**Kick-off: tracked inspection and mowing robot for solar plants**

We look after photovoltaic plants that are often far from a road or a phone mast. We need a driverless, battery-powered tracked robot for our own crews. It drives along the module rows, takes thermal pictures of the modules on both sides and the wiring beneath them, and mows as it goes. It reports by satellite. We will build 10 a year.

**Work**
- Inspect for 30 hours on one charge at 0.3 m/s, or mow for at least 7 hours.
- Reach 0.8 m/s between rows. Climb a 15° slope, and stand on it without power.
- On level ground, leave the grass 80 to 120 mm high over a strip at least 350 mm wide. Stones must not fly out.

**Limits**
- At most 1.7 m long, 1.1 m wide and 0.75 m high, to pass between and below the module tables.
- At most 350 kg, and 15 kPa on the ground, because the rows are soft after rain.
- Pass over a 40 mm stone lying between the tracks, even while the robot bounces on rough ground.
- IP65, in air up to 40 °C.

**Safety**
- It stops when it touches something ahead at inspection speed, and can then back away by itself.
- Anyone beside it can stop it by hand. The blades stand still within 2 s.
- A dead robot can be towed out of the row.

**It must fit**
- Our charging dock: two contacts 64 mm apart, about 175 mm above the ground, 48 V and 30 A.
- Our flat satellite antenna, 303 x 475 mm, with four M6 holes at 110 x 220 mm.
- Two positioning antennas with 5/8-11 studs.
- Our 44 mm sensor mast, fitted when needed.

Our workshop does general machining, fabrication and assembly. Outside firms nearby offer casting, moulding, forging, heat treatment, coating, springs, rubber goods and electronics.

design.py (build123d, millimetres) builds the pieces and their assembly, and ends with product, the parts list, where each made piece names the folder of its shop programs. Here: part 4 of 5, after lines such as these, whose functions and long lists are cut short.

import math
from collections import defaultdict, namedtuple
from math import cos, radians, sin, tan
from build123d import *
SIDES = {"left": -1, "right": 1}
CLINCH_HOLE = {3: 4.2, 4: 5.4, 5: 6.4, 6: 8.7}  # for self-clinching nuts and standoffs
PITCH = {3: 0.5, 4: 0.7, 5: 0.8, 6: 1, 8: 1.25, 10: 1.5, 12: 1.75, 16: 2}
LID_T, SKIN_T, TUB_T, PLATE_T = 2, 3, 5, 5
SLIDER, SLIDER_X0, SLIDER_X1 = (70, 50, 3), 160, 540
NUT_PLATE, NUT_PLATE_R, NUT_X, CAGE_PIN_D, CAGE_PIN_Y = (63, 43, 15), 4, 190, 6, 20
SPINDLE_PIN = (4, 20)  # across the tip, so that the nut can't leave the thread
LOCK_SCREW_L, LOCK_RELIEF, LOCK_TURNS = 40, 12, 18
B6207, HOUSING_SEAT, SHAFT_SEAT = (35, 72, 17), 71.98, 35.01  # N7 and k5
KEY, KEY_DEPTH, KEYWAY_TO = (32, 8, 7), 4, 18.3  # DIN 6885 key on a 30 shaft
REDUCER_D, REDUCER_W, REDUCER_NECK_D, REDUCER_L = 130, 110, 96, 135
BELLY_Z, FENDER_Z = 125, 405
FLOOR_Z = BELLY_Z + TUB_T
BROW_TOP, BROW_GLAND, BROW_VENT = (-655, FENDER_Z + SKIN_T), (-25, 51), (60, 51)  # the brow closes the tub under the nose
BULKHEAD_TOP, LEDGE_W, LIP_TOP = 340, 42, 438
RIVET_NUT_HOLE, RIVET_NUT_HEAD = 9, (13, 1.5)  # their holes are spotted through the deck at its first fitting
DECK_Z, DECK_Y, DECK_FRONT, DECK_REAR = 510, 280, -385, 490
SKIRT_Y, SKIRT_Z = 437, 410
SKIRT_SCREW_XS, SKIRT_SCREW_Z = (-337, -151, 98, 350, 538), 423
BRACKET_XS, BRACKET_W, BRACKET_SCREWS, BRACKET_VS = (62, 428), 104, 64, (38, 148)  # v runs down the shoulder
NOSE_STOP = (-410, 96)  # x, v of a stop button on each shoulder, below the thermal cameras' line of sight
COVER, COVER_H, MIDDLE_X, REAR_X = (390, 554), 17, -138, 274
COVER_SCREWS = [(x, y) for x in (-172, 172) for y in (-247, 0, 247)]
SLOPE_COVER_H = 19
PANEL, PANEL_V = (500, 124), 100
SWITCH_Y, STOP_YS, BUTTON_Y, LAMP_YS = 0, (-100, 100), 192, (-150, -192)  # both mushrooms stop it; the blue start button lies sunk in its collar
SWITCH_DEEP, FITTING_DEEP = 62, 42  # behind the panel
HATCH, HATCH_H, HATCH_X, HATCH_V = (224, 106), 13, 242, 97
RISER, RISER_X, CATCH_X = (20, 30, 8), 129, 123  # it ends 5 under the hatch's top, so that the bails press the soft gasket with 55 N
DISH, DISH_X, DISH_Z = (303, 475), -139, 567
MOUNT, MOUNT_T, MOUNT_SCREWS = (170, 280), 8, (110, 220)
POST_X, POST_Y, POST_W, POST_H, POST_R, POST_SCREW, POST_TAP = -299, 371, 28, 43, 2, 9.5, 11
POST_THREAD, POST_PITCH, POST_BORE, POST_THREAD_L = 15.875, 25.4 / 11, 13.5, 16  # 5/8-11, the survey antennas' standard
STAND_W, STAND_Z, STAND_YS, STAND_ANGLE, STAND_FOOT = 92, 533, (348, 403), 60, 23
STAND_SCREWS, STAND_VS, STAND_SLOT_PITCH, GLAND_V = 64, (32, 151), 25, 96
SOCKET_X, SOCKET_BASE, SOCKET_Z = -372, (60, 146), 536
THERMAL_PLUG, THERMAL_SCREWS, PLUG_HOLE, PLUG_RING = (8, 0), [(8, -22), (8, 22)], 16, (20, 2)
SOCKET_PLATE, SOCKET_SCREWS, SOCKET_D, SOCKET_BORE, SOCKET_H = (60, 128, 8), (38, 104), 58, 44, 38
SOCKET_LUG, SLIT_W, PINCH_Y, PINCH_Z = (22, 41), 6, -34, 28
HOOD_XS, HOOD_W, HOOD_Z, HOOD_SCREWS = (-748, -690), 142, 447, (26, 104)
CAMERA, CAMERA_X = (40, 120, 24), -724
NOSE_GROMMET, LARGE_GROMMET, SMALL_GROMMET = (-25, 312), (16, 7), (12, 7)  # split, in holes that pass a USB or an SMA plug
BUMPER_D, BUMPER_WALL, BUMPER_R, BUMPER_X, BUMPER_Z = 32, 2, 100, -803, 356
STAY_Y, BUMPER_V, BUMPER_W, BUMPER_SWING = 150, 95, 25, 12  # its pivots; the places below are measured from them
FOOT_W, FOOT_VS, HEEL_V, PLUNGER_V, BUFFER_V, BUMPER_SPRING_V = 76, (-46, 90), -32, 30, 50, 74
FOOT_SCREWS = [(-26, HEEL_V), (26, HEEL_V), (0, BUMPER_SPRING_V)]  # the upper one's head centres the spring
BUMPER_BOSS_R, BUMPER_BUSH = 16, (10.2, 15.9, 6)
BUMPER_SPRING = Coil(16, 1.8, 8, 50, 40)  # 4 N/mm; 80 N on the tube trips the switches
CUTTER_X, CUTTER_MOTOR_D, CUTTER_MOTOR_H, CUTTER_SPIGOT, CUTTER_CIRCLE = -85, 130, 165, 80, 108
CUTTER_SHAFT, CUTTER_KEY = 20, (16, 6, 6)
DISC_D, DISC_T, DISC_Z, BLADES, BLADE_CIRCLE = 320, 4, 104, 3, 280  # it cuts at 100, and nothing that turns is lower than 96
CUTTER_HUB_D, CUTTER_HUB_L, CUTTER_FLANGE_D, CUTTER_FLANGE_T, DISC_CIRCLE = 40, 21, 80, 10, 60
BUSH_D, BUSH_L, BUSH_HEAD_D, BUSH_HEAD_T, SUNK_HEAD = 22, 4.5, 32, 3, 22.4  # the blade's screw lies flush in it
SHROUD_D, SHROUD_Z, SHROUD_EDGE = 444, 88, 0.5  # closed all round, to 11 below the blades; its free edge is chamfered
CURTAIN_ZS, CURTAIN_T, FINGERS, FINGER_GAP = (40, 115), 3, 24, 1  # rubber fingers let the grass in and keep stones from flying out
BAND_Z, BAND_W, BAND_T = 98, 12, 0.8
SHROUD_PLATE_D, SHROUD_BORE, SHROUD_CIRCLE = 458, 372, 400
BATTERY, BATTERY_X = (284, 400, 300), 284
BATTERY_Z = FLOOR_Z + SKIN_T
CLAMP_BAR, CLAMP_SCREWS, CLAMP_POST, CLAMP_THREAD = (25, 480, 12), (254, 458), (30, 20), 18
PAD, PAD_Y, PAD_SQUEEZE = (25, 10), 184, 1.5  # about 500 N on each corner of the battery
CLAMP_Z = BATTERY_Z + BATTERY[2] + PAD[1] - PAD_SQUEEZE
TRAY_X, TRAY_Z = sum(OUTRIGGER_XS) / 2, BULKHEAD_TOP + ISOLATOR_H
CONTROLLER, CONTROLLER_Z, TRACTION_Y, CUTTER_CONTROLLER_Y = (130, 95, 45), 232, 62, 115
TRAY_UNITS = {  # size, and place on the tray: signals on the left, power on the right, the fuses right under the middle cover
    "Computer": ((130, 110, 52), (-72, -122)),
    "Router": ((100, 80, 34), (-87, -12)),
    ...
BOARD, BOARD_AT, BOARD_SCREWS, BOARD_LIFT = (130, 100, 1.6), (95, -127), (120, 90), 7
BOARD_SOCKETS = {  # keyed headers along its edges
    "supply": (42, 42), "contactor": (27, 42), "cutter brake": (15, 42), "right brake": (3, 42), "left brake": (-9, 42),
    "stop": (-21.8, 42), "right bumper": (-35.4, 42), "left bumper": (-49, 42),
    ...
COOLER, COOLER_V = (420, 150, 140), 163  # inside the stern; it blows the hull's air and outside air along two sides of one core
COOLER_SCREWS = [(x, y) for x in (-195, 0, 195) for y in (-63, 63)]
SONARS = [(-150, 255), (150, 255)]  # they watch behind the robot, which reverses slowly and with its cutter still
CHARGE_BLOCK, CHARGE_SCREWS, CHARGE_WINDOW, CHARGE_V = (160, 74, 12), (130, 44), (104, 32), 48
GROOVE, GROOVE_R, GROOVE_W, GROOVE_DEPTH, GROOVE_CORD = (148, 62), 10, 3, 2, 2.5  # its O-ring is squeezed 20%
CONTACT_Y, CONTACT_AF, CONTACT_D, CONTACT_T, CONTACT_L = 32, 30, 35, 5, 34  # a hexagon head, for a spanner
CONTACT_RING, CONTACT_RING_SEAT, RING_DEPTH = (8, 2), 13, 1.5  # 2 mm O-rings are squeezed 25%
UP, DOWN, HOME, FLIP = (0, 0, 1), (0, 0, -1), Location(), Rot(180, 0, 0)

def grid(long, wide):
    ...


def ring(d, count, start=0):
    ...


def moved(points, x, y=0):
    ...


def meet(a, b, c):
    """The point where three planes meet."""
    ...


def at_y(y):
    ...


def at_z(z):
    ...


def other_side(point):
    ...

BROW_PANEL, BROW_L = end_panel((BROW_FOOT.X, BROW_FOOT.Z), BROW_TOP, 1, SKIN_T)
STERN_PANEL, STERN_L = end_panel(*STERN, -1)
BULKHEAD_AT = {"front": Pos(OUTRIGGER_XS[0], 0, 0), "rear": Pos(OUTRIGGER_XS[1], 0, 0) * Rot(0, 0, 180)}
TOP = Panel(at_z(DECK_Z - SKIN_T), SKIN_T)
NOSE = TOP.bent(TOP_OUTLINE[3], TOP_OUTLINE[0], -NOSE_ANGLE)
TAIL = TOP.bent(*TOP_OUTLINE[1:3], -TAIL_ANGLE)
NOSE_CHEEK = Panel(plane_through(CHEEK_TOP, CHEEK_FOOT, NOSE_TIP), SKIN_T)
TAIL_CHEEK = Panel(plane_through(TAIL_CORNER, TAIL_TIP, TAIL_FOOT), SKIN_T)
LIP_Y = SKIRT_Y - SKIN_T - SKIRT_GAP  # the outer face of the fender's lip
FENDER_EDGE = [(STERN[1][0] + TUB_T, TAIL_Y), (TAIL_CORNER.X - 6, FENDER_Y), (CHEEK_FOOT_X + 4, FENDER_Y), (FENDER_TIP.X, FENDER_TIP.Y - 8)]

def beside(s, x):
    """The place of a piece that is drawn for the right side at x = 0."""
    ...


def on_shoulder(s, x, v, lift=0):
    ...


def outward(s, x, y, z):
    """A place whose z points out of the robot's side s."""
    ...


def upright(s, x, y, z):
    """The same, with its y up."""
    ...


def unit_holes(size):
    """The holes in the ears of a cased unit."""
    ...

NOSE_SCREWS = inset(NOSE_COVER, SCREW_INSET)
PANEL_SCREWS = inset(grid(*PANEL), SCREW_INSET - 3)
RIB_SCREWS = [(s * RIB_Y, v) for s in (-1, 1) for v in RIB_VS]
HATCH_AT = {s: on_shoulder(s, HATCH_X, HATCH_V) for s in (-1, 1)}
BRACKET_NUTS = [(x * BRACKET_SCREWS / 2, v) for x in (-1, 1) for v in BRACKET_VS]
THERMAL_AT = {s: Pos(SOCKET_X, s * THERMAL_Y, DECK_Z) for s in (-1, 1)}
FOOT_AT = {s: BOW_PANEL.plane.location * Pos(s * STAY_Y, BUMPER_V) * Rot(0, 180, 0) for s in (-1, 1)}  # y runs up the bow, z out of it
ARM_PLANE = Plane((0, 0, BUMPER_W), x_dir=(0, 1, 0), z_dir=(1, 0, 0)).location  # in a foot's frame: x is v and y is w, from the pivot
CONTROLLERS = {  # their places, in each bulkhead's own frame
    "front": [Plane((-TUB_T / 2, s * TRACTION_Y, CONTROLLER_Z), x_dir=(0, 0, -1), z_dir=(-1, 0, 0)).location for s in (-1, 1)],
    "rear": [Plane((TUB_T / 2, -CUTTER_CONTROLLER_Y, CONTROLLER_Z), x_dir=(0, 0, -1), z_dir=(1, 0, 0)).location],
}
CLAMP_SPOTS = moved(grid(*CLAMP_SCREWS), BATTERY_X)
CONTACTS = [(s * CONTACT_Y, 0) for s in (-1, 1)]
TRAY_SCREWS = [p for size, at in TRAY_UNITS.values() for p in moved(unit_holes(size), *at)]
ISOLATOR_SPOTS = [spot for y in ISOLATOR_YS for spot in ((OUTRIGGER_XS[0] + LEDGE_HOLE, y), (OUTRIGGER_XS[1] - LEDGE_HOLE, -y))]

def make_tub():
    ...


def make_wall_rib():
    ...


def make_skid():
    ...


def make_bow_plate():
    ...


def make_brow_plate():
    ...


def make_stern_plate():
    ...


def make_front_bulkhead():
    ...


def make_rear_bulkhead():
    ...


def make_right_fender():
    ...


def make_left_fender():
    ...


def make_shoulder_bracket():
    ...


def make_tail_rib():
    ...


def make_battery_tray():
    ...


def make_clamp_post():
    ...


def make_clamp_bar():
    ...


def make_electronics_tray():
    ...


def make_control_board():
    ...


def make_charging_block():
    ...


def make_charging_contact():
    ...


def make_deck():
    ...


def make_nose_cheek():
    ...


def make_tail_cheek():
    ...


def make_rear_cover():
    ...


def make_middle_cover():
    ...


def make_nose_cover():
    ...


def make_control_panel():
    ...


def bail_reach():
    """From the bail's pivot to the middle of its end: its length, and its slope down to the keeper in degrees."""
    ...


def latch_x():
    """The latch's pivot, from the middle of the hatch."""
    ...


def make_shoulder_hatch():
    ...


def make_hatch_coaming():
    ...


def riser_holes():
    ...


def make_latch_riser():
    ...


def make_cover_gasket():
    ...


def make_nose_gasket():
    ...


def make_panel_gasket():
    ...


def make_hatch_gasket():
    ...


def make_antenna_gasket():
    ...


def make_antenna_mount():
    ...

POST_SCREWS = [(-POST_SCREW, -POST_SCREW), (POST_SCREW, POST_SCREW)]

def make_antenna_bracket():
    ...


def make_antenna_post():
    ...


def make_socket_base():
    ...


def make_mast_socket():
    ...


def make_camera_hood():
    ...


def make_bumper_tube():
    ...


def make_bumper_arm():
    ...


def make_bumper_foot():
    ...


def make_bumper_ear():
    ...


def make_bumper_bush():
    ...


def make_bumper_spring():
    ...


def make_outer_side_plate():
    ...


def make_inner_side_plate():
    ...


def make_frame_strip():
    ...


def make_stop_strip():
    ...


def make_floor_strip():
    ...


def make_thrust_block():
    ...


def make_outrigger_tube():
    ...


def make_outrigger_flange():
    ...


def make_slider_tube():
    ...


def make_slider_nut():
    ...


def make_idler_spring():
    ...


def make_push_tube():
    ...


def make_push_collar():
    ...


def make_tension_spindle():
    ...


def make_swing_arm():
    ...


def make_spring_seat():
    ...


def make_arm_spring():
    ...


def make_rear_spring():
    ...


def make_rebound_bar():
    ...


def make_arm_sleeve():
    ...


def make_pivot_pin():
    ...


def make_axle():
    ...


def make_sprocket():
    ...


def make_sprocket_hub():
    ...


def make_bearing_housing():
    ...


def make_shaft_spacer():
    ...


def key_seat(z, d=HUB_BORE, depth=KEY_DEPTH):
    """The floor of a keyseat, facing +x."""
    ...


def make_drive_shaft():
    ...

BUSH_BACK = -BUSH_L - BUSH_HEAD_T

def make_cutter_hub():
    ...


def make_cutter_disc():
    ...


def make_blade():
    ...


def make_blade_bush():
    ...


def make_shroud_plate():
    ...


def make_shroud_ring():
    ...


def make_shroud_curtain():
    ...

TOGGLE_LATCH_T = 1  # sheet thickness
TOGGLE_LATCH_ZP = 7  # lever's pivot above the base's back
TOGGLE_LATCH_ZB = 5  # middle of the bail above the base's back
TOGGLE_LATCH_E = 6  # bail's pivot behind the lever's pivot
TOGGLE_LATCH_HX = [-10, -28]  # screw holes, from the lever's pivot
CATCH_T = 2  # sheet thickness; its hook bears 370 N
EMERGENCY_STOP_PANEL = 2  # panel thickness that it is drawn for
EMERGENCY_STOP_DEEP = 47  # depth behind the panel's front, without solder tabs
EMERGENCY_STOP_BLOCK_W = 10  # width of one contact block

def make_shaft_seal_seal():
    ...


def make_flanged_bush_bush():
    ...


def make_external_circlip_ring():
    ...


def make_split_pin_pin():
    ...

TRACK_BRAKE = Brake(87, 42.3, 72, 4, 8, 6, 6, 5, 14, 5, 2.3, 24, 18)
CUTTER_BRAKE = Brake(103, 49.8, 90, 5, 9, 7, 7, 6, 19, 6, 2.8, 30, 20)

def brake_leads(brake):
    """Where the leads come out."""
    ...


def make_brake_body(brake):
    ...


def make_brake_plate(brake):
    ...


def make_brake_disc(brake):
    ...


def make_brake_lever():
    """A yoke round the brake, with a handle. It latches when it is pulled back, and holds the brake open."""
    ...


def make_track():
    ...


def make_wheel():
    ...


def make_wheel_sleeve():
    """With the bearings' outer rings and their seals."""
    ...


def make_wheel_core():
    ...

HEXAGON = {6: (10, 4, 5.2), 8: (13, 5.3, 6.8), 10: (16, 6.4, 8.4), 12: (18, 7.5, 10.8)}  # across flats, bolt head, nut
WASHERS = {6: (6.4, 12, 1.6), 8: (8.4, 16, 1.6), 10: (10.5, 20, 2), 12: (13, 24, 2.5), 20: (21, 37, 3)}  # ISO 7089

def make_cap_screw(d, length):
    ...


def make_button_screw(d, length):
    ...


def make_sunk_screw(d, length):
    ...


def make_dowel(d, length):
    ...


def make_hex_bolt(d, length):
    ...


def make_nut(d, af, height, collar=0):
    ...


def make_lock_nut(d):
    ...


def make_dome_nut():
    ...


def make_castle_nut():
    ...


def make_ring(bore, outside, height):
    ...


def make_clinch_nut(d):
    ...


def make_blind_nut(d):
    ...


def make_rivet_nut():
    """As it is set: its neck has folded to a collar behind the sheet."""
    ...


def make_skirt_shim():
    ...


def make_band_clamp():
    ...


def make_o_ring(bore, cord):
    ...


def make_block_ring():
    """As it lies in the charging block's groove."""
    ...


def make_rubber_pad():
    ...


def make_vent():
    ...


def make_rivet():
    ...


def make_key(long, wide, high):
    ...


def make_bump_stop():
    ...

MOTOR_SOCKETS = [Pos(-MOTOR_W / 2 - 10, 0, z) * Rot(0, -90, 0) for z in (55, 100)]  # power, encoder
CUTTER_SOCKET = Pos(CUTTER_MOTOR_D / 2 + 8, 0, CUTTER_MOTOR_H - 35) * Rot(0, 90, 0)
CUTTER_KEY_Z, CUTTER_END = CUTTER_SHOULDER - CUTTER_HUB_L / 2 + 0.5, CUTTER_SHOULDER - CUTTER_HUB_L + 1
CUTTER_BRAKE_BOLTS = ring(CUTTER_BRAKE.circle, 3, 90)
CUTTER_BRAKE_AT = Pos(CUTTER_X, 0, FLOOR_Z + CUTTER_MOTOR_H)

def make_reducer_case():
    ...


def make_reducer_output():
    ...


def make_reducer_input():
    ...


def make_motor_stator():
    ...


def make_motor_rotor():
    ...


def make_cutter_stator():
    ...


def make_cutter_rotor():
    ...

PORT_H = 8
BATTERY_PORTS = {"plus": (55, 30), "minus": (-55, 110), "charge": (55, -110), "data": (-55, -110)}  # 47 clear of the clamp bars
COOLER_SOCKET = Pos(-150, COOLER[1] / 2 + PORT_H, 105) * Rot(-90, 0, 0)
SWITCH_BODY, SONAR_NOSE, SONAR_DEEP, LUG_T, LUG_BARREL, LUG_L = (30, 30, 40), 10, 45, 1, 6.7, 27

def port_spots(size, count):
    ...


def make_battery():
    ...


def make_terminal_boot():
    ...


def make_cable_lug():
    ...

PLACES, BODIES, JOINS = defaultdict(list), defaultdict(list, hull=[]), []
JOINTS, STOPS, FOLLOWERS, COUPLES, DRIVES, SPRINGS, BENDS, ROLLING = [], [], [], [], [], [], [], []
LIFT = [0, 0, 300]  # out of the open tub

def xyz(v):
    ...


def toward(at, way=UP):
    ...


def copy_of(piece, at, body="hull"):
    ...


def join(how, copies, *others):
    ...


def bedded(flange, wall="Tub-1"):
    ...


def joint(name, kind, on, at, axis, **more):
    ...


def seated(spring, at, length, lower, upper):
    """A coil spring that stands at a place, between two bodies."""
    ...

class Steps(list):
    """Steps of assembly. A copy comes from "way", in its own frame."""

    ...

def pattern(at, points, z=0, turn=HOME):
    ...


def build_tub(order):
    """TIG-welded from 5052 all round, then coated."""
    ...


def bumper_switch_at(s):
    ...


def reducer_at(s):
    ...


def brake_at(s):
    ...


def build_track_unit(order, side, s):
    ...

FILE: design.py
def build_cutter(order):
    at, belly, steps = Pos(CUTTER_X, 0, FLOOR_Z), Pos(CUTTER_X, 0, BELLY_Z), Steps()
    stator, rotor = steps.unit([("Cutter stator", at, "hull"), ("Cutter rotor", at, "cutter")], UP, 10)
    steps.unit([("Cutter brake body", CUTTER_BRAKE_AT, "hull"), ("Cutter brake plate", CUTTER_BRAKE_AT, "hull"), ("Cutter brake disc", CUTTER_BRAKE_AT, "cutter")], UP, 35)
    steps.each("Cap screw M5x60", pattern(CUTTER_BRAKE_AT, CUTTER_BRAKE_BOLTS, CUTTER_BRAKE.length), 62)
    order.group("cutter motor", steps, UP, 400)
    bedded(stator)
    order.each("Sealing screw M8x16", pattern(belly, ring(CUTTER_CIRCLE, 4, 45), 0, FLIP), 18)
    steps = Steps()
    plate, band = steps.put("Shroud plate", belly, 10), steps.put("Shroud ring", Pos(CUTTER_X, 0, SHROUD_Z), 30, DOWN)
    join("weld", plate, band)
    curtain = steps.put("Shroud curtain", Pos(CUTTER_X, 0, CURTAIN_ZS[0]), 30, DOWN)
    join("clamp", curtain, band, steps.put("Band clamp", Pos(CUTTER_X, 0, BAND_Z), 75, DOWN))
    order.group("shroud", steps, DOWN, 130)
    screws = pattern(belly, ring(SHROUD_CIRCLE, 6, 30), -SKIN_T, FLIP)
    order.each("Washer M6", screws, 5)
    order.each("Cap screw M6x16", [spot * Pos(0, 0, WASHERS[6][2]) for spot in screws], 18)
    order.put("Cutter key", at * key_seat(CUTTER_KEY_Z, CUTTER_SHAFT, 3.5).location, 10, body="cutter")
    disc, steps = Pos(CUTTER_X, 0, DISC_Z), Steps()
    steps.put("Cutter hub", disc, 10, body="cutter")
    steps.put("Cutter disc", disc, 10, DOWN, "cutter")
    steps.each("Button screw M8x12", pattern(disc, ring(DISC_CIRCLE, 4, 45), 0, FLIP), 14, body="cutter")
    joint("cutter", "hinge", "hull", at.position, UP)
    for k in range(BLADES):
        name, pivot = f"blade {k + 1}", disc * Rot(0, 0, 360 * k / BLADES) * Pos(BLADE_CIRCLE / 2, 0, 0)
        steps.put("Blade", pivot * Pos(0, 0, -BUSH_L), 10, DOWN, name)
        steps.put("Blade bush", pivot, 10, DOWN, "cutter")
        steps.put("Blade bolt", pivot * Pos(0, 0, BUSH_BACK) * FLIP, 27, body="cutter")
        steps.put("Lock nut M10", pivot * Pos(0, 0, DISC_T), 15, body="cutter")
        joint(name, "hinge", "cutter", pivot.position, UP, holds_by="load")
    order.group("cutter rotor", steps, DOWN, 120)
    order.put("Cutter washer", disc * FLIP, 10, body="cutter")
    order.put("Button screw M8x20", disc * FLIP * Pos(0, 0, 3), 22, body="cutter")
    # its controller holds it to 2000 rpm; from there, without power, the brake's 8 N m stops its 0.046 kg m2 in 1.2 s
    DRIVES.append({"joint": "cutter", "by": [stator, rotor], "rated": 3.8, "peak": 8, "speed": 12000, "brake": True})


UNIT_PORTS = {"Motor controller": 4, "Fuse distributor": 6, "Contactor": 3, "Main fuse": 3, "Computer": 6, "Router": 5, "Positioning receiver": 3, "Antenna supply": 3, "Converter": 7}
UNIT_AT = {}
TRAY_AT = Pos(TRAY_X, 0, TRAY_Z + SKIN_T)
BOARD_PLACE = TRAY_AT * Pos(*BOARD_AT, BOARD_LIFT)
CHARGE_AT = STERN_PANEL.under([(0, CHARGE_V)])[0]
COOLER_AT = STERN_PANEL.on([(0, COOLER_V)])[0]
LUG_AT = {s: CHARGE_AT * Pos(s * CONTACT_Y, 0, -WASHERS[8][2] - HEXAGON[8][2]) * FLIP * Rot(0, 0, 90 - 90 * s) for s in (-1, 1)}
PANEL_AT = TAIL.on([(0, PANEL_V)])[0]


def fit_unit(order, piece, size, at, then=()):
    UNIT_AT[order.put(piece, at, LEDGE_W + 3, then=then)] = size, at
    order.each("Cap screw M4x8", pattern(at, unit_holes(size), 3), size[2] + 2 * PORT_H + 2, then=then)


def build_electrics(order):
    for at in pattern(HOME, ISOLATOR_SPOTS, BULKHEAD_TOP):
        order.unit([(f"Isolator {part}", at, "hull") for part in ("foot", "rubber", "head")], UP, 20)
    for way in (-1, 1):
        studs = pattern(HOME, [p for p in ISOLATOR_SPOTS if (TRAY_X - p[0]) * way > 0], BULKHEAD_TOP - TUB_T, FLIP)
        order.each("Washer M6", studs, 15, then=[[way * 30, 0, 0], LIFT])
        order.each("Lock nut M6", [at * Pos(0, 0, WASHERS[6][2]) for at in studs], 15, then=[[way * 30, 0, 0], LIFT])
    for which, places in CONTROLLERS.items():
        for at in places:
            fit_unit(order, "Motor controller", CONTROLLER, BULKHEAD_AT[which] * at, [LIFT])
    steps = Steps()
    steps.put("Charging block", CHARGE_AT, 10)
    steps.put("Block O-ring", CHARGE_AT * Pos(0, 0, GROOVE_DEPTH - GROOVE_CORD / 2), 5, DOWN)
    steps.each("Contact O-ring", pattern(CHARGE_AT, CONTACTS, CHARGE_BLOCK[2] - RING_DEPTH + CONTACT_RING[1] / 2), 5)
    steps.each("Charging contact", pattern(CHARGE_AT, CONTACTS, CHARGE_BLOCK[2]), 36)
    steps.each("Washer M8", pattern(CHARGE_AT, CONTACTS, 0, FLIP), 25)
    steps.each("Nut M8", pattern(CHARGE_AT, CONTACTS, -WASHERS[8][2], FLIP), 25)
    order.group("charging block", steps, toward(CHARGE_AT), 40)
    order.each("Sealing screw M5x20", pattern(CHARGE_AT, grid(*CHARGE_SCREWS), CHARGE_BLOCK[2]), 22)
    order.each("Cable lug", list(LUG_AT.values()), 25, then=[LIFT])  # between two nuts, so that no plastic lies in the joint
    order.each("Lock nut M8", [at * Pos(0, 0, LUG_T) for at in LUG_AT.values()], 25, then=[LIFT])
    bedded(order.put("Cooler", COOLER_AT, 5, then=[LIFT]), "Stern plate-1")
    order.each("Sealing screw M5x12", STERN_PANEL.under(moved(COOLER_SCREWS, 0, COOLER_V)), 14)
    order.each("Sonar", STERN_PANEL.under(SONARS), 48)
    order.each("Sonar nut", STERN_PANEL.on(SONARS), 45, then=[LIFT])


def build_supply(order):
    pack = order.put("Battery", Pos(BATTERY_X, 0, BATTERY_Z), 320)
    join("clamp", order.each("Terminal boot", [Pos(BATTERY_X, 0, BATTERY_Z + BATTERY[2]) * Pos(*BATTERY_PORTS[pole]) for pole in ("plus", "minus")], 40), pack)
    for x, _ in CLAMP_SPOTS[:2]:
        at, steps = Pos(x, 0, CLAMP_Z), Steps()
        bar = steps.put("Clamp bar", at, 10)
        join("glue", steps.each("Rubber pad", pattern(at, [(0, -PAD_Y), (0, PAD_Y)]), 5, DOWN), bar)
        order.group(bar.lower(), steps, UP, 60)
    order.each("Cap screw M8x25", pattern(HOME, CLAMP_SPOTS, CLAMP_Z + CLAMP_BAR[2]), 27)
    steps = Steps()
    tray = steps.put("Electronics tray", Pos(TRAY_X, 0, TRAY_Z), 10)
    join("press", steps.each("Clinch nut M4", pattern(TRAY_AT, TRAY_SCREWS, -SKIN_T, FLIP), 3), tray)
    join("press", steps.each("Standoff M3x10", pattern(BOARD_PLACE, grid(*BOARD_SCREWS), -BOARD_LIFT - SKIN_T), 12, DOWN), tray)
    for piece, (size, at) in TRAY_UNITS.items():
        fit_unit(steps, piece, size, TRAY_AT * Pos(*at))
    steps.put("Control board", BOARD_PLACE, 10)
    steps.each("Cap screw M3x8", pattern(BOARD_PLACE, grid(*BOARD_SCREWS), BOARD[2]), 10)
    order.extend([{"group": "electronics", "steps": steps}, {"put": ["@electronics"], "path": [[0, 0, 5], [8, 0, 0], [0, 0, 120]]}])  # it passes behind the brakes
    order.each("Cap screw M6x8", pattern(HOME, ISOLATOR_SPOTS, TRAY_Z + SKIN_T), 10)


def build_deck(order):
    """TIG-welded at its hips and cheeks, coated, equipped, then lowered onto the tub."""
    steps = Steps()
    deck = steps.put("Deck", HOME, 10)
    for piece, cheek in (("Nose cheek", NOSE_CHEEK), ("Tail cheek", TAIL_CHEEK)):
        left = Plane(other_side(cheek.top.origin), x_dir=other_side(cheek.plane.x_dir), z_dir=-other_side(cheek.plane.z_dir))
        join("weld", [steps.put(piece, cheek.plane.location, 20), steps.put(piece, left.location, 20, DOWN)], deck)
    ends = [HATCH_AT[s] * Rot(0, 0, turn) for s in (-1, 1) for turn in (0, 180)]
    base = steps.put("Socket base", Pos(SOCKET_X, 0, DECK_Z), 20)
    join("weld", [base, steps.put("Camera hood", HOME, 20), *steps.each("Latch riser", [at * Pos(RISER_X, 0, 0) for at in ends], 20)], deck)
    join("weld", steps.each("Hatch coaming", list(HATCH_AT.values()), 10), deck)
    socket = Pos(SOCKET_X, 0, SOCKET_Z)
    join("press", steps.each("Clinch nut M5", pattern(socket, grid(*SOCKET_SCREWS), -LID_T, FLIP), 3), base)
    join("press", steps.each("Blind nut M5", [on_shoulder(s, POST_X + dx * STAND_SCREWS / 2, v, -SKIN_T) * FLIP for s in (-1, 1) for dx in (-1, 1) for v in STAND_VS], 3), deck)
    join("press", steps.each("Standoff M6x18", TOP.on(moved(COVER_SCREWS, MIDDLE_X) + moved(COVER_SCREWS, REAR_X), -SKIN_T), 20, DOWN), deck)
    join("press", steps.each("Standoff M6x20", NOSE.on(NOSE_SCREWS, -SKIN_T) + TAIL.on(moved(PANEL_SCREWS, 0, PANEL_V), -SKIN_T), 22, DOWN), deck)
    join("snap", steps.each("Grommet", NOSE.under([NOSE_GROMMET]), 8), deck)
    join("glue", [steps.put("Nose seal", HOME, 320, (1, 0, 0)), steps.put("Tail seal", HOME, 60, DOWN)], deck)
    camera = Pos(CAMERA_X, 0, HOOD_Z - LID_T)
    steps.put("Obstacle camera", camera, 60, (-1, 0, 0))
    steps.each("Cap screw M4x8", pattern(camera, grid(*HOOD_SCREWS), LID_T), 10)
    steps.put("Mast socket", socket, 10)
    steps.each("Cap screw M5x12", pattern(socket, grid(*SOCKET_SCREWS), SOCKET_PLATE[2]), 14)
    steps.put("Cap screw M5x20", socket * Pos(-SOCKET_LUG[0] / 2, PINCH_Y, PINCH_Z) * Rot(0, -90, 0), 22)
    for side, s in SIDES.items():
        at, head = THERMAL_AT[s], Steps()
        head.put(f"{side.capitalize()} thermal camera", at, 10)
        head.put("Camera O-ring", at * Pos(*THERMAL_PLUG, RING_DEPTH - PLUG_RING[1] / 2), 5, DOWN)
        steps.extend([{"group": f"{side} camera", "steps": head}, {"put": [f"@{side} camera"], "path": [[0, -s * 3, 0], [0, 0, 0.6], [-65, 0, 0]]}])
        steps.each("Sealing screw M4x10", pattern(at, THERMAL_SCREWS, -SKIN_T, FLIP), 12)
        steps.put("Gland", on_shoulder(s, POST_X, GLAND_V), 10)
        steps.put("Gland nut", on_shoulder(s, POST_X, GLAND_V, -SKIN_T) * FLIP, 8)
        post, stand = beside(s, POST_X) * Pos(0, POST_Y, STAND_Z), Steps()
        bracket = stand.put("Antenna bracket", beside(s, POST_X), 10)
        join("snap", stand.put("Antenna grommet", post * Pos(0, 0, -LID_T) * FLIP, 8), bracket)
        stand.put("Antenna post", post, 10)
        stand.each("Cap screw M4x10", pattern(post, POST_SCREWS, -LID_T, FLIP), 12)
        stand.put("Stub antenna", post * Pos(0, 0, POST_H), 14)
        steps.group(f"{side} antenna", stand, UP, 60)
        steps.each("Cap screw M5x10", [on_shoulder(s, POST_X + dx * STAND_SCREWS / 2, v, LID_T) for dx in (-1, 1) for v in STAND_VS], 12)
        button = on_shoulder(s, *NOSE_STOP)
        steps.unit([(f"Stop button {part}", button, "hull") for part in ("body", "head")], toward(button), 30)
        steps.put("Stop button nut", button * Pos(0, 0, EMERGENCY_STOP_PANEL - SKIN_T), 30, DOWN)
        steps.put("Stop button contacts", button, 30, DOWN)
    for side, s in SIDES.items():
        lip = Plane(((FENDER_EDGE[1][0] + FENDER_EDGE[2][0]) / 2, s * LIP_Y, LIP_TOP), x_dir=(0, s, 0), z_dir=(s, 0, 0)).location
        join("clamp", order.put("Edge seal", lip, 12, (0, 1, 0)), f"{side.capitalize()} fender-1")
    order.group("deck", steps, UP, 200)
    order.each("Sealing screw M5x12", TAIL.on(RIB_SCREWS), 14)
    for s in (-1, 1):
        order.each("Sealing screw M6x16", [on_shoulder(s, x + dx, v) for x in BRACKET_XS for dx, v in BRACKET_NUTS], 18)
        order.each("Skirt shim", [upright(s, x, LIP_Y + RIVET_NUT_HEAD[1], SKIRT_SCREW_Z) for x in SKIRT_SCREW_XS], 19, (0, -1, 0), then=[[0, s * 70, 0]])
        order.each("Sealing screw M6x20", [outward(s, x, SKIRT_Y, SKIRT_SCREW_Z) for x in SKIRT_SCREW_XS], 22)


def build_bumper(order):
    """Its weight and two springs hold it forward on its heels. A touch swings it back onto two switches in the stop circuit."""
    steps, pivots, ear = Steps(), [FOOT_AT[s] * ARM_PLANE for s in (-1, 1)], (BUMPER_BUSH[2] + PLATE_T) / 2
    tube = steps.put("Bumper tube", Pos(BUMPER_X, 0, BUMPER_Z), 10, body="bumper")
    for (side, s), pivot in zip(SIDES.items(), pivots):
        at, welded = FOOT_AT[s], Steps()
        foot = welded.put("Bumper foot", at, 10)
        join("weld", welded.each("Bumper ear", [pivot * Pos(0, 0, way * ear) for way in (-1, 1)], 20, (0, 1, 0)), foot)
        order.group(f"{side} bumper foot", welded, toward(at), 40)
        order.each("Cap screw M6x16", pattern(at, FOOT_SCREWS, PLATE_T), 18)
        seat = at * Pos(0, BUMPER_SPRING_V, PLATE_T)
        seated(order.put("Bumper spring", seat, 20), seat, BUMPER_SPRING.fitted, "hull", "bumper")
        arm = steps.put("Bumper arm", pivot, 30, (-0.7, -0.7, 0), "bumper")
        join("weld", arm, tube)
        steps.put("Bumper bush", pivot, 10)
        STOPS.extend({"joint": "bumper", "at": angle, "between": [arm, foot]} for angle in (0, BUMPER_SWING))
        FOLLOWERS.append({"joint": f"{side} bumper switch", "between": [BODIES[f"{side} bumper switch"][0], arm], "toward": 1})
    order.group("bumper", steps, toward(FOOT_AT[1]), 100)
    order.each("Bumper bolt", [pivot * Pos(0, 0, ear + PLATE_T / 2) for pivot in pivots], 32)
    order.each("Lock nut M10", [pivot * FLIP * Pos(0, 0, ear + PLATE_T / 2) for pivot in pivots], 18)
    joint("bumper", "hinge", "hull", pivots[0].position, toward(pivots[0], DOWN), range=[0, BUMPER_SWING])


def build_covers(order):
    def close(cover, at, gasket_piece, screws, height, fitted=None):
        """fitted: the steps that equip the cover on the bench."""
        join("glue", order.put(gasket_piece, at, 30), "Deck-1")
        if fitted:
            order.group(cover, fitted, toward(at), 90)
        else:
            order.put(cover, at, 30)
        order.each("Cover screw", pattern(at, screws, height), 14)

    close("Rear cover", Pos(REAR_X, 0, DECK_Z), "Cover gasket", COVER_SCREWS, COVER_H)
    close("Nose cover", NOSE.top.location, "Nose gasket", NOSE_SCREWS, SLOPE_COVER_H)
    at, mount, steps = Pos(MIDDLE_X, 0, DECK_Z), Pos(DISH_X, 0, DECK_Z + COVER_H), Steps()
    cover = steps.put("Middle cover", at, 10)
    join("glue", steps.put("Antenna gasket", mount, 10), cover)
    steps.put("Antenna mount", mount, 15)
    steps.put("Satellite antenna", mount * Pos(0, 0, MOUNT_T), 10)
    steps.each("Sealing screw M6x20", pattern(mount, grid(*MOUNT_SCREWS), -LID_T, FLIP), 22)
    close("middle cover", at, "Cover gasket", COVER_SCREWS, COVER_H, steps)
    steps, hole = Steps(), lambda y: PANEL_AT * Pos(-y, 0, SLOPE_COVER_H)
    steps.put("Control panel", PANEL_AT, 10)
    steps.put("Isolator switch", hole(SWITCH_Y), 65)
    steps.put("Switch nut", hole(SWITCH_Y) * Pos(0, 0, -LID_T) * FLIP, 65)
    for piece, ys in (("Start button", [BUTTON_Y]), ("Signal lamp", LAMP_YS)):
        steps.each(piece, list(map(hole, ys)), 45)
        steps.each("Panel nut", [hole(y) * Pos(0, 0, -LID_T) * FLIP for y in ys], 45)
    for y in STOP_YS:
        steps.unit([(f"Stop button {part}", hole(y), "hull") for part in ("body", "head")], toward(PANEL_AT), 30)
        for part in ("nut", "contacts"):
            steps.put(f"Stop button {part}", hole(y), 30, DOWN)
    close("control panel", PANEL_AT, "Panel gasket", PANEL_SCREWS, SLOPE_COVER_H, steps)


LATCH_OPEN, HATCH_LIFT = 130, 40


def build_hatch(order, side, s):
    """Two toggle latches draw it onto its gasket. It is lifted off to reach the harness."""
    name, at, steps, opened = f"{side} hatch", HATCH_AT[s], Steps(), {}
    join("glue", order.put("Hatch gasket", at, 20), "Deck-1")
    hatch = steps.put("Shoulder hatch", at, 10, body=name)
    ends, slope = [at * Rot(0, 0, turn) for turn in (0, 180)], bail_reach()[1]
    for number, end in enumerate(ends, 1):
        lever_name, bail_name, latch = f"{side} latch {number}", f"{side} bail {number}", end * Pos(latch_x(), 0, HATCH_H)
        eye = Pos(-TOGGLE_LATCH_E, 0, TOGGLE_LATCH_ZB)
        sloped, across = latch * eye * Rot(0, slope, 0), toward(end, (0, 1, 0))
        base, lever, bail = steps.unit([("Latch base", latch, name), ("Latch lever", latch, lever_name), ("Latch bail", sloped * eye.inverse(), bail_name)], toward(at), 15)
        steps.each("Rivet", pattern(latch, [(x, 0) for x in TOGGLE_LATCH_HX], TOGGLE_LATCH_T), 8, DOWN, name)
        catch = copy_of("Catch plate", end * Pos(CATCH_X, 0, RISER[2]))  # hooked in first, and set as it is screwed down
        steps.append({"put": [catch], "path": [toward(end, (-4, 0, 0)), toward(end, (0, 0, -20))]})
        joint(lever_name, "hinge", name, (latch * Pos(0, 0, TOGGLE_LATCH_ZP)).position, across, range=[0, LATCH_OPEN], holds_by=[lever, base])
        joint(bail_name, "hinge", lever_name, sloped.position, toward(end, (0, -1, 0)), range=[0, LATCH_OPEN])
        FOLLOWERS.append({"joint": bail_name, "between": [bail, catch, hatch], "toward": -1})
        opened[lever_name] = LATCH_OPEN
    joint(name, "slide", "hull", at.position, toward(at), range=[0, HATCH_LIFT], comes_out=True, after=opened, holds_by=[bail, catch])
    order.group(name, steps, toward(at), 30)
    for end in ends:
        order.each("Button screw M3x8", pattern(end * Pos(RISER_X, 0, RISER[2]), riser_holes(), CATCH_T), 10)


ORDER = Steps()
build_tub(ORDER)
for side_name, side_sign in SIDES.items():
    build_track_unit(ORDER, side_name, side_sign)
for build in (build_electrics, build_cutter, build_supply, build_deck, build_bumper, build_covers):
    build(ORDER)
for side_name, side_sign in SIDES.items():
    build_hatch(ORDER, side_name, side_sign)


# They are tied to each other and to adhesive mounts every 150 mm; the ties are left out

CABLE_BEND = 3.5  # radius, in diameters
RED_LEAD, BLACK_LEAD, ORANGE_LEAD, GREY_LEAD, BLUE_LEAD = "red rubber", "black rubber", "orange rubber", "grey rubber", "blue rubber"


def port(unit, number):
    size, at = UNIT_AT[unit if "-" in unit else unit + "-1"]
    return at * Pos(*port_spots(size, UNIT_PORTS[unit.split("-")[0]])[number], size[2] + PORT_H)


def battery(pole, y=0):
    return Pos(BATTERY_X, y, BATTERY_Z + BATTERY[2] + PORT_H) * Pos(*BATTERY_PORTS[pole])


def board(socket):
    return BOARD_PLACE * Pos(*BOARD_SOCKETS[socket], BOARD[2])


def behind_panel(y, deep=FITTING_DEEP, v=0):
    return PANEL_AT * Pos(-y, v, SLOPE_COVER_H - deep) * FLIP


def motor(s, socket):
    return reducer_at(s) * Pos(0, 0, REDUCER_L) * MOTOR_SOCKETS[socket]


def brake(s):
    return brake_at(s) * brake_leads(TRACK_BRAKE)


def below_brake(s):
    """A way to its leads, clear of the hand release."""
    return [Vector(-270, s * 108, 396)]


def contact(s):
    return LUG_AT[s] * Pos(LUG_L, 0, LUG_BARREL / 2) * Rot(0, 90, 0)


def thermal(s):
    return THERMAL_AT[s] * Pos(*THERMAL_PLUG, PORT_H) * FLIP


def bumper_switch(s):
    return bumper_switch_at(s) * Pos(s * SWITCH_BODY[0] / 2, 0, -SWITCH_BODY[2] / 2) * Rot(0, 90 * s, 0)


def sonar(s):
    x, v = SONARS[1]
    return STERN_PANEL.under([(-s * x, v)])[0] * Pos(0, 0, -SONAR_DEEP) * FLIP


def stop_button(number, y):
    return behind_panel(STOP_YS[number] + y, EMERGENCY_STOP_DEEP)


def nose_stop(s):
    x, v = NOSE_STOP
    return on_shoulder(s, x + EMERGENCY_STOP_BLOCK_W / 2, v, -EMERGENCY_STOP_DEEP) * FLIP


def antenna(s):
    return beside(s, POST_X) * Pos(0, POST_Y, STAND_Z + POST_H - POST_THREAD_L + 4) * FLIP


def through_gland(s):
    return [Vector(POST_X, s * POST_Y, STAND_Z - 6), *(on_shoulder(s, POST_X, GLAND_V, lift).position for lift in (30, -26))]


CUTTER_PLUG = Pos(CUTTER_X, 0, FLOOR_Z) * CUTTER_SOCKET
DISH_PLUG = Pos(DISH_X, 0, DECK_Z + COVER_H + MOUNT_T - PORT_H) * FLIP
ROUND_SWITCH = [behind_panel(y, EMERGENCY_STOP_DEEP + 20, v).position for y, v in ((STOP_YS[0] + 5, 0), (-45, 40), (45, 40))]
CAMERA_PLUG = Pos(CAMERA_X + CAMERA[0] / 2, NOSE.point(*NOSE_GROMMET).Y, HOOD_Z - LID_T - CAMERA[2] / 2) * Rot(0, 90, 0)

THROUGH_NOSE = [meet(NOSE.across(NOSE_GROMMET[1]), at_y(CAMERA_PLUG.position.Y), at_z(CAMERA_PLUG.position.Z)), meet(NOSE.across(NOSE_GROMMET[1]), at_y(CAMERA_PLUG.position.Y), BROW_PANEL.across(BROW_GLAND[1])),
                BROW_PANEL.point(*BROW_GLAND, 45)]


def to(**legs):
    """Straight runs, one after another, each to a coordinate."""
    return [{axis: value} for axis, value in legs.items()]


def cable_corners(d, start, end, legs):
    lead = lambda at, near: at.position + Vector(toward(at)) * max((near - at.position).dot(Vector(toward(at))), CABLE_BEND * d + 1)
    corners = [start.position, legs[0] if legs and isinstance(legs[0], Vector) else lead(start, start.position)]
    for leg in legs:
        here = corners[-1]
        corner = leg if isinstance(leg, Vector) else Vector(leg.get("x", here.X), leg.get("y", here.Y), leg.get("z", here.Z))
        corners.append(corner)
    corners += [lead(end, corners[-1]), end.position]
    bends = corners[:1]
    for corner, following in zip(corners[1:], corners[2:]):
        if (corner - bends[-1]).cross(following - corner).length > 0.01:
            bends.append(corner)
    return bends + corners[-1:]


def cable(d, finish, start, end, *runs):
    """From one socket to another, square out of each, with round corners."""
    corners = cable_corners(d, start, end, [leg for run in runs for leg in run])
    ways = [(b - a).normalized() for a, b in zip(corners, corners[1:])]
    points = [(corners[0], ways[0])]
    for corner, before, after in zip(corners[1:], ways, ways[1:]):
        reach = CABLE_BEND * d * tan(radians(before.get_angle(after) / 2))
        points += [(corner - before * reach, before), (corner + after * reach, after)]
    return {"d": d, "finish": finish, "through": [["hull", xyz(point), xyz(way)] for point, way in [*points, (corners[-1], ways[-1])]]}


CABLES = [
    cable(10, RED_LEAD, behind_panel(SWITCH_Y - 7, SWITCH_DEEP), battery("plus"), to(x=482, z=478)),  # battery to isolator
    cable(10, RED_LEAD, behind_panel(SWITCH_Y + 7, SWITCH_DEEP), port("Main fuse", 0), to(y=207, x=-103, z=462)),  # isolator to main fuse
    cable(10, RED_LEAD, port("Main fuse", 2), port("Contactor", 0), to(z=467)),
    cable(10, RED_LEAD, port("Contactor", 2), port("Fuse distributor", 5), to(z=467)),
    cable(10, BLACK_LEAD, battery("minus"), port("Fuse distributor", 4), to(z=477)),  # battery to negative bar
    cable(9, ORANGE_LEAD, port("Fuse distributor", 2), port("Motor controller-3", 0), to(z=440, y=206), to(z=281, x=4)),  # two cores to each controller
    cable(9, ORANGE_LEAD, port("Fuse distributor", 1), port("Motor controller-1", 0), to(z=442, y=10, x=-361)),
    cable(9, ORANGE_LEAD, port("Fuse distributor", 0), port("Motor controller-2", 0), to(z=440, y=21, x=-361)),
    cable(9, ORANGE_LEAD, port("Motor controller-1", 3), motor(-1, 0), to(x=-361)),  # three phases
    cable(9, ORANGE_LEAD, port("Motor controller-2", 3), motor(1, 0), to(x=-361)),
    cable(9, ORANGE_LEAD, port("Motor controller-3", 2), CUTTER_PLUG, to(x=26)),  # three phases and Hall sensors
    cable(6, BLACK_LEAD, contact(1), battery("charge", 6), to(x=452, z=465)),  # charging
    cable(6, RED_LEAD, contact(-1), battery("charge", -6), to(x=440, z=260, y=-125), to(z=465)),
    cable(4, RED_LEAD, port("Main fuse", 1), port("Converter", 6), to(z=424, y=118), to(x=-70), [Vector(55, 114, 424)]),  # auxiliary supply
    cable(4, BLACK_LEAD, port("Fuse distributor", 3), port("Converter", 5), to(z=430, y=135, x=41)),
    cable(5, GREY_LEAD, port("Motor controller-1", 2), motor(-1, 1), to(x=-348, y=-103)),  # encoder and Hall sensors
    cable(5, GREY_LEAD, port("Motor controller-2", 2), motor(1, 1), to(x=-347, y=99)),
    cable(5, BLACK_LEAD, port("Converter", 0), port("Router", 4), to(z=428)),  # 24 V
    cable(5, BLACK_LEAD, port("Converter", 1), port("Computer", 5), to(z=441)),
    cable(5, BLACK_LEAD, port("Converter", 2), port("Antenna supply", 1), to(z=428)),
    cable(5, BLACK_LEAD, port("Converter", 3), board("supply"), to(z=428)),
    cable(5, BLACK_LEAD, port("Converter", 4), COOLER_AT * COOLER_SOCKET, to(z=446, x=105, y=212), to(z=410), to(x=470)),
    cable(4, GREY_LEAD, board("contactor"), port("Contactor", 1), to(z=446)),  # coil
    cable(4, GREY_LEAD, board("left brake"), brake(-1), to(z=425, x=-230), below_brake(-1)),  # brakes
    cable(4, GREY_LEAD, board("right brake"), brake(1), to(z=486, y=105, x=-225), below_brake(1)),
    cable(4, GREY_LEAD, board("cutter brake"), CUTTER_BRAKE_AT * brake_leads(CUTTER_BRAKE), to(z=413, y=-219), to(z=310, y=-110)),
    cable(5, GREY_LEAD, board("stop"), stop_button(0, -5), to(z=420, y=-204, x=490)),  # two channels
    cable(5, GREY_LEAD, stop_button(0, 5), stop_button(1, -5), ROUND_SWITCH),
    cable(4, GREY_LEAD, board("left stop"), nose_stop(-1), to(z=414, y=-350)),
    cable(4, GREY_LEAD, board("right stop"), nose_stop(1), to(z=497, y=262, x=-60), to(z=414, y=350)),  # under the deck
    cable(4, GREY_LEAD, board("left bumper"), bumper_switch(-1), to(z=407, y=-57, x=-480), [Vector(-580, -90, 290)]),
    cable(4, GREY_LEAD, board("right bumper"), bumper_switch(1), to(z=415, y=-57, x=-470), [Vector(-580, 90, 290)]),
    cable(4, GREY_LEAD, board("left sonar"), sonar(-1), to(z=390, y=-212, x=567)),
    cable(4, GREY_LEAD, board("right sonar"), sonar(1), to(z=412, y=-213, x=450), [Vector(552, -219, 380)]),
    cable(4, GREY_LEAD, board("start"), behind_panel(BUTTON_Y), to(z=433, y=-204, x=489)),
    cable(4, GREY_LEAD, board("ready lamp"), behind_panel(LAMP_YS[0]), to(z=398, y=-205, x=500)),
    cable(4, GREY_LEAD, board("fault lamp"), behind_panel(LAMP_YS[1]), to(z=405, y=-205, x=519)),
    cable(4, BLUE_LEAD, board("battery"), battery("data"), to(z=457)),  # CAN
    cable(4, BLUE_LEAD, board("cutter"), port("Motor controller-3", 3), to(z=397, y=-214), to(z=324)),
    cable(4, BLUE_LEAD, board("left drive"), port("Motor controller-1", 1), to(z=428, x=-265, y=-100), to(x=-344)),
    cable(4, BLUE_LEAD, board("right drive"), port("Motor controller-2", 1), to(z=398, y=-57, x=-348)),
    cable(4, BLUE_LEAD, board("computer"), port("Computer", 4), to(z=438)),
    cable(6, BLUE_LEAD, port("Computer", 3), port("Router", 3), to(z=445)),  # Ethernet
    cable(6, BLUE_LEAD, port("Router", 2), port("Antenna supply", 2), to(z=452)),
    cable(6, BLUE_LEAD, port("Antenna supply", 0), DISH_PLUG, to(z=464)),
    cable(6, BLUE_LEAD, port("Router", 0), thermal(-1), to(z=485)),
    cable(6, BLUE_LEAD, port("Router", 1), thermal(1), to(z=475, y=35)),
    cable(4, BLACK_LEAD, port("Computer", 1), port("Positioning receiver", 1), to(z=451)),  # USB
    cable(4, BLACK_LEAD, CAMERA_PLUG, port("Computer", 0), THROUGH_NOSE, to(x=-560, z=442), to(x=-250)),
    cable(3, BLACK_LEAD, antenna(-1), port("Positioning receiver", 0), through_gland(-1), to(y=-290, x=-200, z=420)),  # coaxial
    cable(3, BLACK_LEAD, antenna(1), port("Positioning receiver", 2), through_gland(1), to(y=287, x=-204, z=420)),
]

# ---------------------------------------------------------------- the product

ALUMINIUM, BAR, STEEL, S355, C45, TURNING = "aluminium 5052-H32", "aluminium 6061-T6", "mild steel S235", "structural steel S355", "steel C45", "free-cutting steel 11SMnPb30"
WHITE, BLACK, GREY, ZINC, RED = "#e9e8e4 paint", "#1d1d1f paint", "#63666b paint", "zinc steel", "#c8202f plastic"
REDUCER = "right-angle planetary reducer 40:1, hollow shaft 30, 200 N m"
MOTOR = "brushless motor 48 V 750 W 3000 rpm, 80 mm flange, Hall sensors and encoder"
BRAKE = "spring-applied brake 4 N m, 24 V, bore 14, 87 x 42.3, flange, with a latching hand release"
BLADE_BRAKE = "spring-applied brake 8 N m, 24 V, bore 19, 103 x 49.8, flange"
WHEEL = "nylon castor wheel 150 x 36, 400 kg, two sealed ball bearings 6002-2RS in a steel sleeve, bore 15, hub 39"
THERMAL_CAMERA = "thermal and colour camera head 384 x 288, 90 degree lenses, IP67, PoE 4 W, looking "
LIMIT_SWITCH = "safety limit switch M12 x 1.5 with a spring plunger, 7 mm travel, 2 NC with positive opening, IP67"
CUTTER_MOTOR = "brushless mower motor 48 V 1200 W 3000 rpm, Hall sensors, labyrinth seal, rear shaft for a brake"
ISOLATOR = "rubber buffer mount 20 x 20 M6, stud 18 mm and tapped hole"
STOP_BUTTON = "emergency stop button 22 mm, 30 mm head, twist release, 2 NC"
LATCH = "toggle latch 60 x 20, sprung bail, zinc steel, 500 N"


def made(name, material, finish, **more):
    return {name: {"folder": name.lower().replace(" ", "_"), "material": material, "finish": finish, **more}}


def standard(name, finish="stainless steel"):
    return {"bought": name, "finish": finish}


def bought(name, material, finish, grams, threads=None, **more):
    return {"bought": name, "material": material, "finish": finish, "grams": grams, **({"threads": threads} if threads else {}), **more}


def thread(male, d, pitch, z0, z1, x=0, y=0):
    return {"male": male, "d": d, "pitch": pitch, "from": [x, y, z0], "to": [x, y, z1]}


def sealing_screw(d, length, grams, finish="stainless steel"):
    """The O-ring lies in a groove under the head, and is left out of the drawing"""
    return bought(f"sealing screw M{d} x {length}, socket cap with O-ring, A2", "stainless steel", finish, grams, [thread(True, d, PITCH[d], 0, -length)])


def tapped(d, points, z, depth):
    return [thread(False, d, PITCH[d], z, z + depth, *p) for p in points]


def drives(angle):
    return {f"{side} drive": angle for side in SIDES}


def arms(lifted=0):
    return {f"{side} arm {n}": 12 if n == lifted else 0 for side in SIDES for n in (1, 2, 3, 4)}


def copies(piece, shape):
    return [at * shape for at in PLACES[piece]]


if __name__ == "__main__":
    assembly = Compound(children=[
        *copies("Track", make_track()),  # Track
        *copies("Tub", make_tub()),  # Tub
        *copies("Bow plate", make_bow_plate()),  # Bow plate
        *copies("Brow plate", make_brow_plate()),  # Brow plate
        *copies("Stern plate", make_stern_plate()),  # Stern plate
        *copies("Wall rib", make_wall_rib()),  # Wall rib
        *copies("Skid", make_skid()),  # Skid
        *copies("Front bulkhead", make_front_bulkhead()),  # Front bulkhead
        *copies("Rear bulkhead", make_rear_bulkhead()),  # Rear bulkhead
        *copies("Left fender", make_left_fender()),  # Left fender
        *copies("Right fender", make_right_fender()),  # Right fender
        *copies("Shoulder bracket", make_shoulder_bracket()),  # Shoulder bracket
        *copies("Tail rib", make_tail_rib()),  # Tail rib
        *copies("Battery tray", make_battery_tray()),  # Battery tray
        *copies("Clamp post", make_clamp_post()),  # Clamp post
        *copies("Clamp bar", make_clamp_bar()),  # Clamp bar
        *copies("Electronics tray", make_electronics_tray()),  # Electronics tray
        *copies("Control board", make_control_board()),  # Control board
        *copies("Charging block", make_charging_block()),  # Charging block
        *copies("Charging contact", make_charging_contact()),  # Charging contact
        *copies("Deck", make_deck()),  # Deck
        *copies("Nose cheek", make_nose_cheek()),  # Nose cheek
        *copies("Tail cheek", make_tail_cheek()),  # Tail cheek
        *copies("Rear cover", make_rear_cover()),  # Rear cover
        *copies("Middle cover", make_middle_cover()),  # Middle cover
        *copies("Nose cover", make_nose_cover()),  # Nose cover
        *copies("Control panel", make_control_panel()),  # Control panel
        *copies("Shoulder hatch", make_shoulder_hatch()),  # Shoulder hatch
        *copies("Hatch coaming", make_hatch_coaming()),  # Hatch coaming
        *copies("Antenna mount", make_antenna_mount()),  # Antenna mount
        *copies("Socket base", make_socket_base()),  # Socket base
        *copies("Camera hood", make_camera_hood()),  # Camera hood
        *copies("Antenna bracket", make_antenna_bracket()),  # Antenna bracket
        *copies("Latch riser", make_latch_riser()),  # Latch riser
        *copies("Antenna post", make_antenna_post()),  # Antenna post
        *copies("Mast socket", make_mast_socket()),  # Mast socket
        *copies("Cover gasket", make_cover_gasket()),  # Cover gasket
        *copies("Nose gasket", make_nose_gasket()),  # Nose gasket
        *copies("Panel gasket", make_panel_gasket()),  # Panel gasket
        *copies("Hatch gasket", make_hatch_gasket()),  # Hatch gasket
        *copies("Antenna gasket", make_antenna_gasket()),  # Antenna gasket
        *copies("Bumper tube", make_bumper_tube()),  # Bumper tube
        *copies("Bumper arm", make_bumper_arm()),  # Bumper arm
        *copies("Bumper foot", make_bumper_foot()),  # Bumper foot
        *copies("Bumper ear", make_bumper_ear()),  # Bumper ear
        *copies("Bumper bush", make_bumper_bush()),  # Bumper bush
        *copies("Bumper spring", make_bumper_spring()),  # Bumper spring
        *copies("Outer side plate", make_outer_side_plate()),  # Outer side plate
        *copies("Inner side plate", make_inner_side_plate()),  # Inner side plate
        *copies("Frame strip", make_frame_strip()),  # Frame strip
        *copies("Stop strip", make_stop_strip()),  # Stop strip
        *copies("Floor strip", make_floor_strip()),  # Floor strip
        *copies("Thrust block", make_thrust_block()),  # Thrust block
        *copies("Outrigger tube", make_outrigger_tube()),  # Outrigger tube
        *copies("Outrigger flange", make_outrigger_flange()),  # Outrigger flange
        *copies("Slider tube", make_slider_tube()),  # Slider tube
        *copies("Slider nut", make_slider_nut()),  # Slider nut
        *copies("Push tube", make_push_tube()),  # Push tube
        *copies("Push collar", make_push_collar()),  # Push collar
        *copies("Idler spring", make_idler_spring()),  # Idler spring
        *copies("Arm sleeve", make_arm_sleeve()),  # Arm sleeve
        *copies("Spring seat", make_spring_seat()),  # Spring seat
        *copies("Rebound bar", make_rebound_bar()),  # Rebound bar
        *copies("Swing arm", make_swing_arm()),  # Swing arm
        *copies("Arm spring", make_arm_spring()),  # Arm spring
        *copies("Rear spring", make_rear_spring()),  # Rear spring
        *copies("Axle", make_axle()),  # Axle
        *copies("Tension spindle", make_tension_spindle()),  # Tension spindle
        *copies("Pivot pin", make_pivot_pin()),  # Pivot pin
        *copies("Wheel", make_wheel()),  # Wheel
        *copies("Wheel sleeve", make_wheel_sleeve()),  # Wheel sleeve
        *copies("Wheel core", make_wheel_core()),  # Wheel core
        *copies("Sprocket", make_sprocket()),  # Sprocket
        *copies("Sprocket hub", make_sprocket_hub()),  # Sprocket hub
        *copies("Bearing housing", make_bearing_housing()),  # Bearing housing
        *copies("Shaft spacer", make_shaft_spacer()),  # Shaft spacer
        *copies("Drive shaft", make_drive_shaft()),  # Drive shaft
        *copies("Cutter hub", make_cutter_hub()),  # Cutter hub
        *copies("Cutter disc", make_cutter_disc()),  # Cutter disc
        *copies("Blade", make_blade()),  # Blade
        *copies("Blade bush", make_blade_bush()),  # Blade bush
        *copies("Shroud plate", make_shroud_plate()),  # Shroud plate
        *copies("Shroud ring", make_shroud_ring()),  # Shroud ring
        *copies("Shroud curtain", make_shroud_curtain()),  # Shroud curtain
        *copies("Band clamp", make_band_clamp()),  # Band clamp
        *copies("Cap screw M3x8", make_cap_screw(3, 8)),  # Cap screw M3x8
        *copies("Cap screw M4x8", make_cap_screw(4, 8)),  # Cap screw M4x8
        *copies("Cap screw M4x10", make_cap_screw(4, 10)),  # Cap screw M4x10
        *copies("Cap screw M4x50", make_cap_screw(4, 50)),  # Cap screw M4x50
        *copies("Cap screw M5x10", make_cap_screw(5, 10)),  # Cap screw M5x10
        *copies("Cap screw M5x12", make_cap_screw(5, 12)),  # Cap screw M5x12
        *copies("Cap screw M5x20", make_cap_screw(5, 20)),  # Cap screw M5x20
        *copies("Cap screw M5x60", make_cap_screw(5, 60)),  # Cap screw M5x60
        *copies("Cap screw M6x8", make_cap_screw(6, 8)),  # Cap screw M6x8
        *copies("Cap screw M6x16", make_cap_screw(6, 16)),  # Cap screw M6x16
        *copies("Cap screw M6x20", make_cap_screw(6, 20)),  # Cap screw M6x20
        *copies("Cap screw M8x25", make_cap_screw(8, 25)),  # Cap screw M8x25
        *copies("Cap screw M10x16", make_cap_screw(10, 16)),  # Cap screw M10x16
        *copies("Cap screw M10x20", make_cap_screw(10, 20)),  # Cap screw M10x20
        *copies("Sealing screw M4x10", make_cap_screw(4, 10)),  # Sealing screw M4x10
        *copies("Sealing screw M5x12", make_cap_screw(5, 12)),  # Sealing screw M5x12
        *copies("Sealing screw M5x20", make_cap_screw(5, 20)),  # Sealing screw M5x20
        *copies("Sealing screw M6x16", make_cap_screw(6, 16)),  # Sealing screw M6x16
        *copies("Sealing screw M6x20", make_cap_screw(6, 20)),  # Sealing screw M6x20
        *copies("Sealing screw M8x16", make_cap_screw(8, 16)),  # Sealing screw M8x16
        *copies("Sealing screw M8x30", make_cap_screw(8, 30)),  # Sealing screw M8x30
        *copies("Cover screw", make_cap_screw(6, 12)),  # Cover screw
        *copies("Button screw M3x8", make_button_screw(3, 8)),  # Button screw M3x8
        *copies("Button screw M8x12", make_button_screw(8, 12)),  # Button screw M8x12
        *copies("Button screw M8x20", make_button_screw(8, 20)),  # Button screw M8x20
        *copies("Frame bolt", make_hex_bolt(10, 20)),  # Frame bolt
        *copies("Spindle lock screw", make_cap_screw(6, LOCK_SCREW_L)),  # Spindle lock screw
        *copies("Hub bolt", make_hex_bolt(12, 45)),  # Hub bolt
        *copies("Blade bolt", make_sunk_screw(10, 25)),  # Blade bolt
        *copies("Bumper bolt", make_hex_bolt(10, 30)),  # Bumper bolt
        *copies("Cage pin", make_dowel(CAGE_PIN_D, SLIDER[1])),  # Cage pin
        *copies("Spindle pin", make_dowel(*SPINDLE_PIN)),  # Spindle pin
        *copies("Nut M8", make_nut(8, HEXAGON[8][0], HEXAGON[8][2])),  # Nut M8
        *copies("Lock nut M6", make_lock_nut(6)),  # Lock nut M6
        *copies("Lock nut M8", make_lock_nut(8)),  # Lock nut M8
        *copies("Lock nut M10", make_lock_nut(10)),  # Lock nut M10
        *copies("Lock nut M12", make_lock_nut(12)),  # Lock nut M12
        *copies("Dome nut", make_dome_nut()),  # Dome nut
        *copies("Castle nut", make_castle_nut()),  # Castle nut
        *copies("Split pin", make_split_pin_pin()),  # Split pin
        *copies("Washer M6", make_ring(*WASHERS[6])),  # Washer M6
        *copies("Washer M8", make_ring(*WASHERS[8])),  # Washer M8
        *copies("Washer M10", make_ring(*WASHERS[10])),  # Washer M10
        *copies("Washer M12", make_ring(*WASHERS[12])),  # Washer M12
        *copies("Washer M20", make_ring(*WASHERS[20])),  # Washer M20
        *copies("Cutter washer", make_ring(8.4, 32, 3)),  # Cutter washer
        *copies("Clinch nut M4", make_clinch_nut(4)),  # Clinch nut M4
        *copies("Clinch nut M5", make_clinch_nut(5)),  # Clinch nut M5
        *copies("Rivet nut M6", make_rivet_nut()),  # Rivet nut M6
        *copies("Skirt shim", make_skirt_shim()),  # Skirt shim
        *copies("Blind nut M5", make_blind_nut(5)),  # Blind nut M5
        *copies("Blind nut M6", make_blind_nut(6)),  # Blind nut M6
        *copies("Camera O-ring", make_o_ring(*PLUG_RING)),  # Camera O-ring
        *copies("Contact O-ring", make_o_ring(*CONTACT_RING)),  # Contact O-ring
        *copies("Block O-ring", make_block_ring()),  # Block O-ring
        *copies("Rubber pad", make_rubber_pad()),  # Rubber pad
        *copies("Vent", make_vent()),  # Vent
        *copies("Standoff M3x10", make_ring(3, CLINCH_HOLE[3], 10)),  # Standoff M3x10
        *copies("Standoff M6x18", make_ring(6, CLINCH_HOLE[6], 18)),  # Standoff M6x18
        *copies("Standoff M6x20", make_ring(6, CLINCH_HOLE[6], 20)),  # Standoff M6x20
        *copies("Rivet", make_rivet()),  # Rivet
        *copies("Drive bearing outer ring", make_ring(47.6, *B6207[1:])),  # Drive bearing outer ring
        *copies("Drive bearing inner ring", make_ring(B6207[0], 47, B6207[2])),  # Drive bearing inner ring
        *copies("Shaft seal", make_shaft_seal_seal()),  # Shaft seal
        *copies("Shaft circlip", make_external_circlip_ring()),  # Shaft circlip
        *copies("Shaft key", make_key(*KEY)),  # Shaft key
        *copies("Cutter key", make_key(*CUTTER_KEY)),  # Cutter key
        *copies("Pivot bush", make_flanged_bush_bush()),  # Pivot bush
        *copies("Bump stop", make_bump_stop()),  # Bump stop
        *copies("Reducer case", make_reducer_case()),  # Reducer case
        *copies("Reducer output", make_reducer_output()),  # Reducer output
        *copies("Reducer input", make_reducer_input()),  # Reducer input
        *copies("Motor stator", make_motor_stator()),  # Motor stator
        *copies("Motor rotor", make_motor_rotor()),  # Motor rotor
        *copies("Brake body", make_brake_body(TRACK_BRAKE)),  # Brake body
        *copies("Brake plate", make_brake_plate(TRACK_BRAKE)),  # Brake plate
        *copies("Brake disc", make_brake_disc(TRACK_BRAKE)),  # Brake disc
        *copies("Brake lever", make_brake_lever()),  # Brake lever
        *copies("Cutter stator", make_cutter_stator()),  # Cutter stator
        *copies("Cutter rotor", make_cutter_rotor()),  # Cutter rotor
        *copies("Cutter brake body", make_brake_body(CUTTER_BRAKE)),  # Cutter brake body
        *copies("Cutter brake plate", make_brake_plate(CUTTER_BRAKE)),  # Cutter brake plate
        *copies("Cutter brake disc", make_brake_disc(CUTTER_BRAKE)),  # Cutter brake disc
        *copies("Battery", make_battery()),  # Battery
        *copies("Terminal boot", make_terminal_boot()),  # Terminal boot
        *copies("Cable lug", make_cable_lug()),  # Cable lug
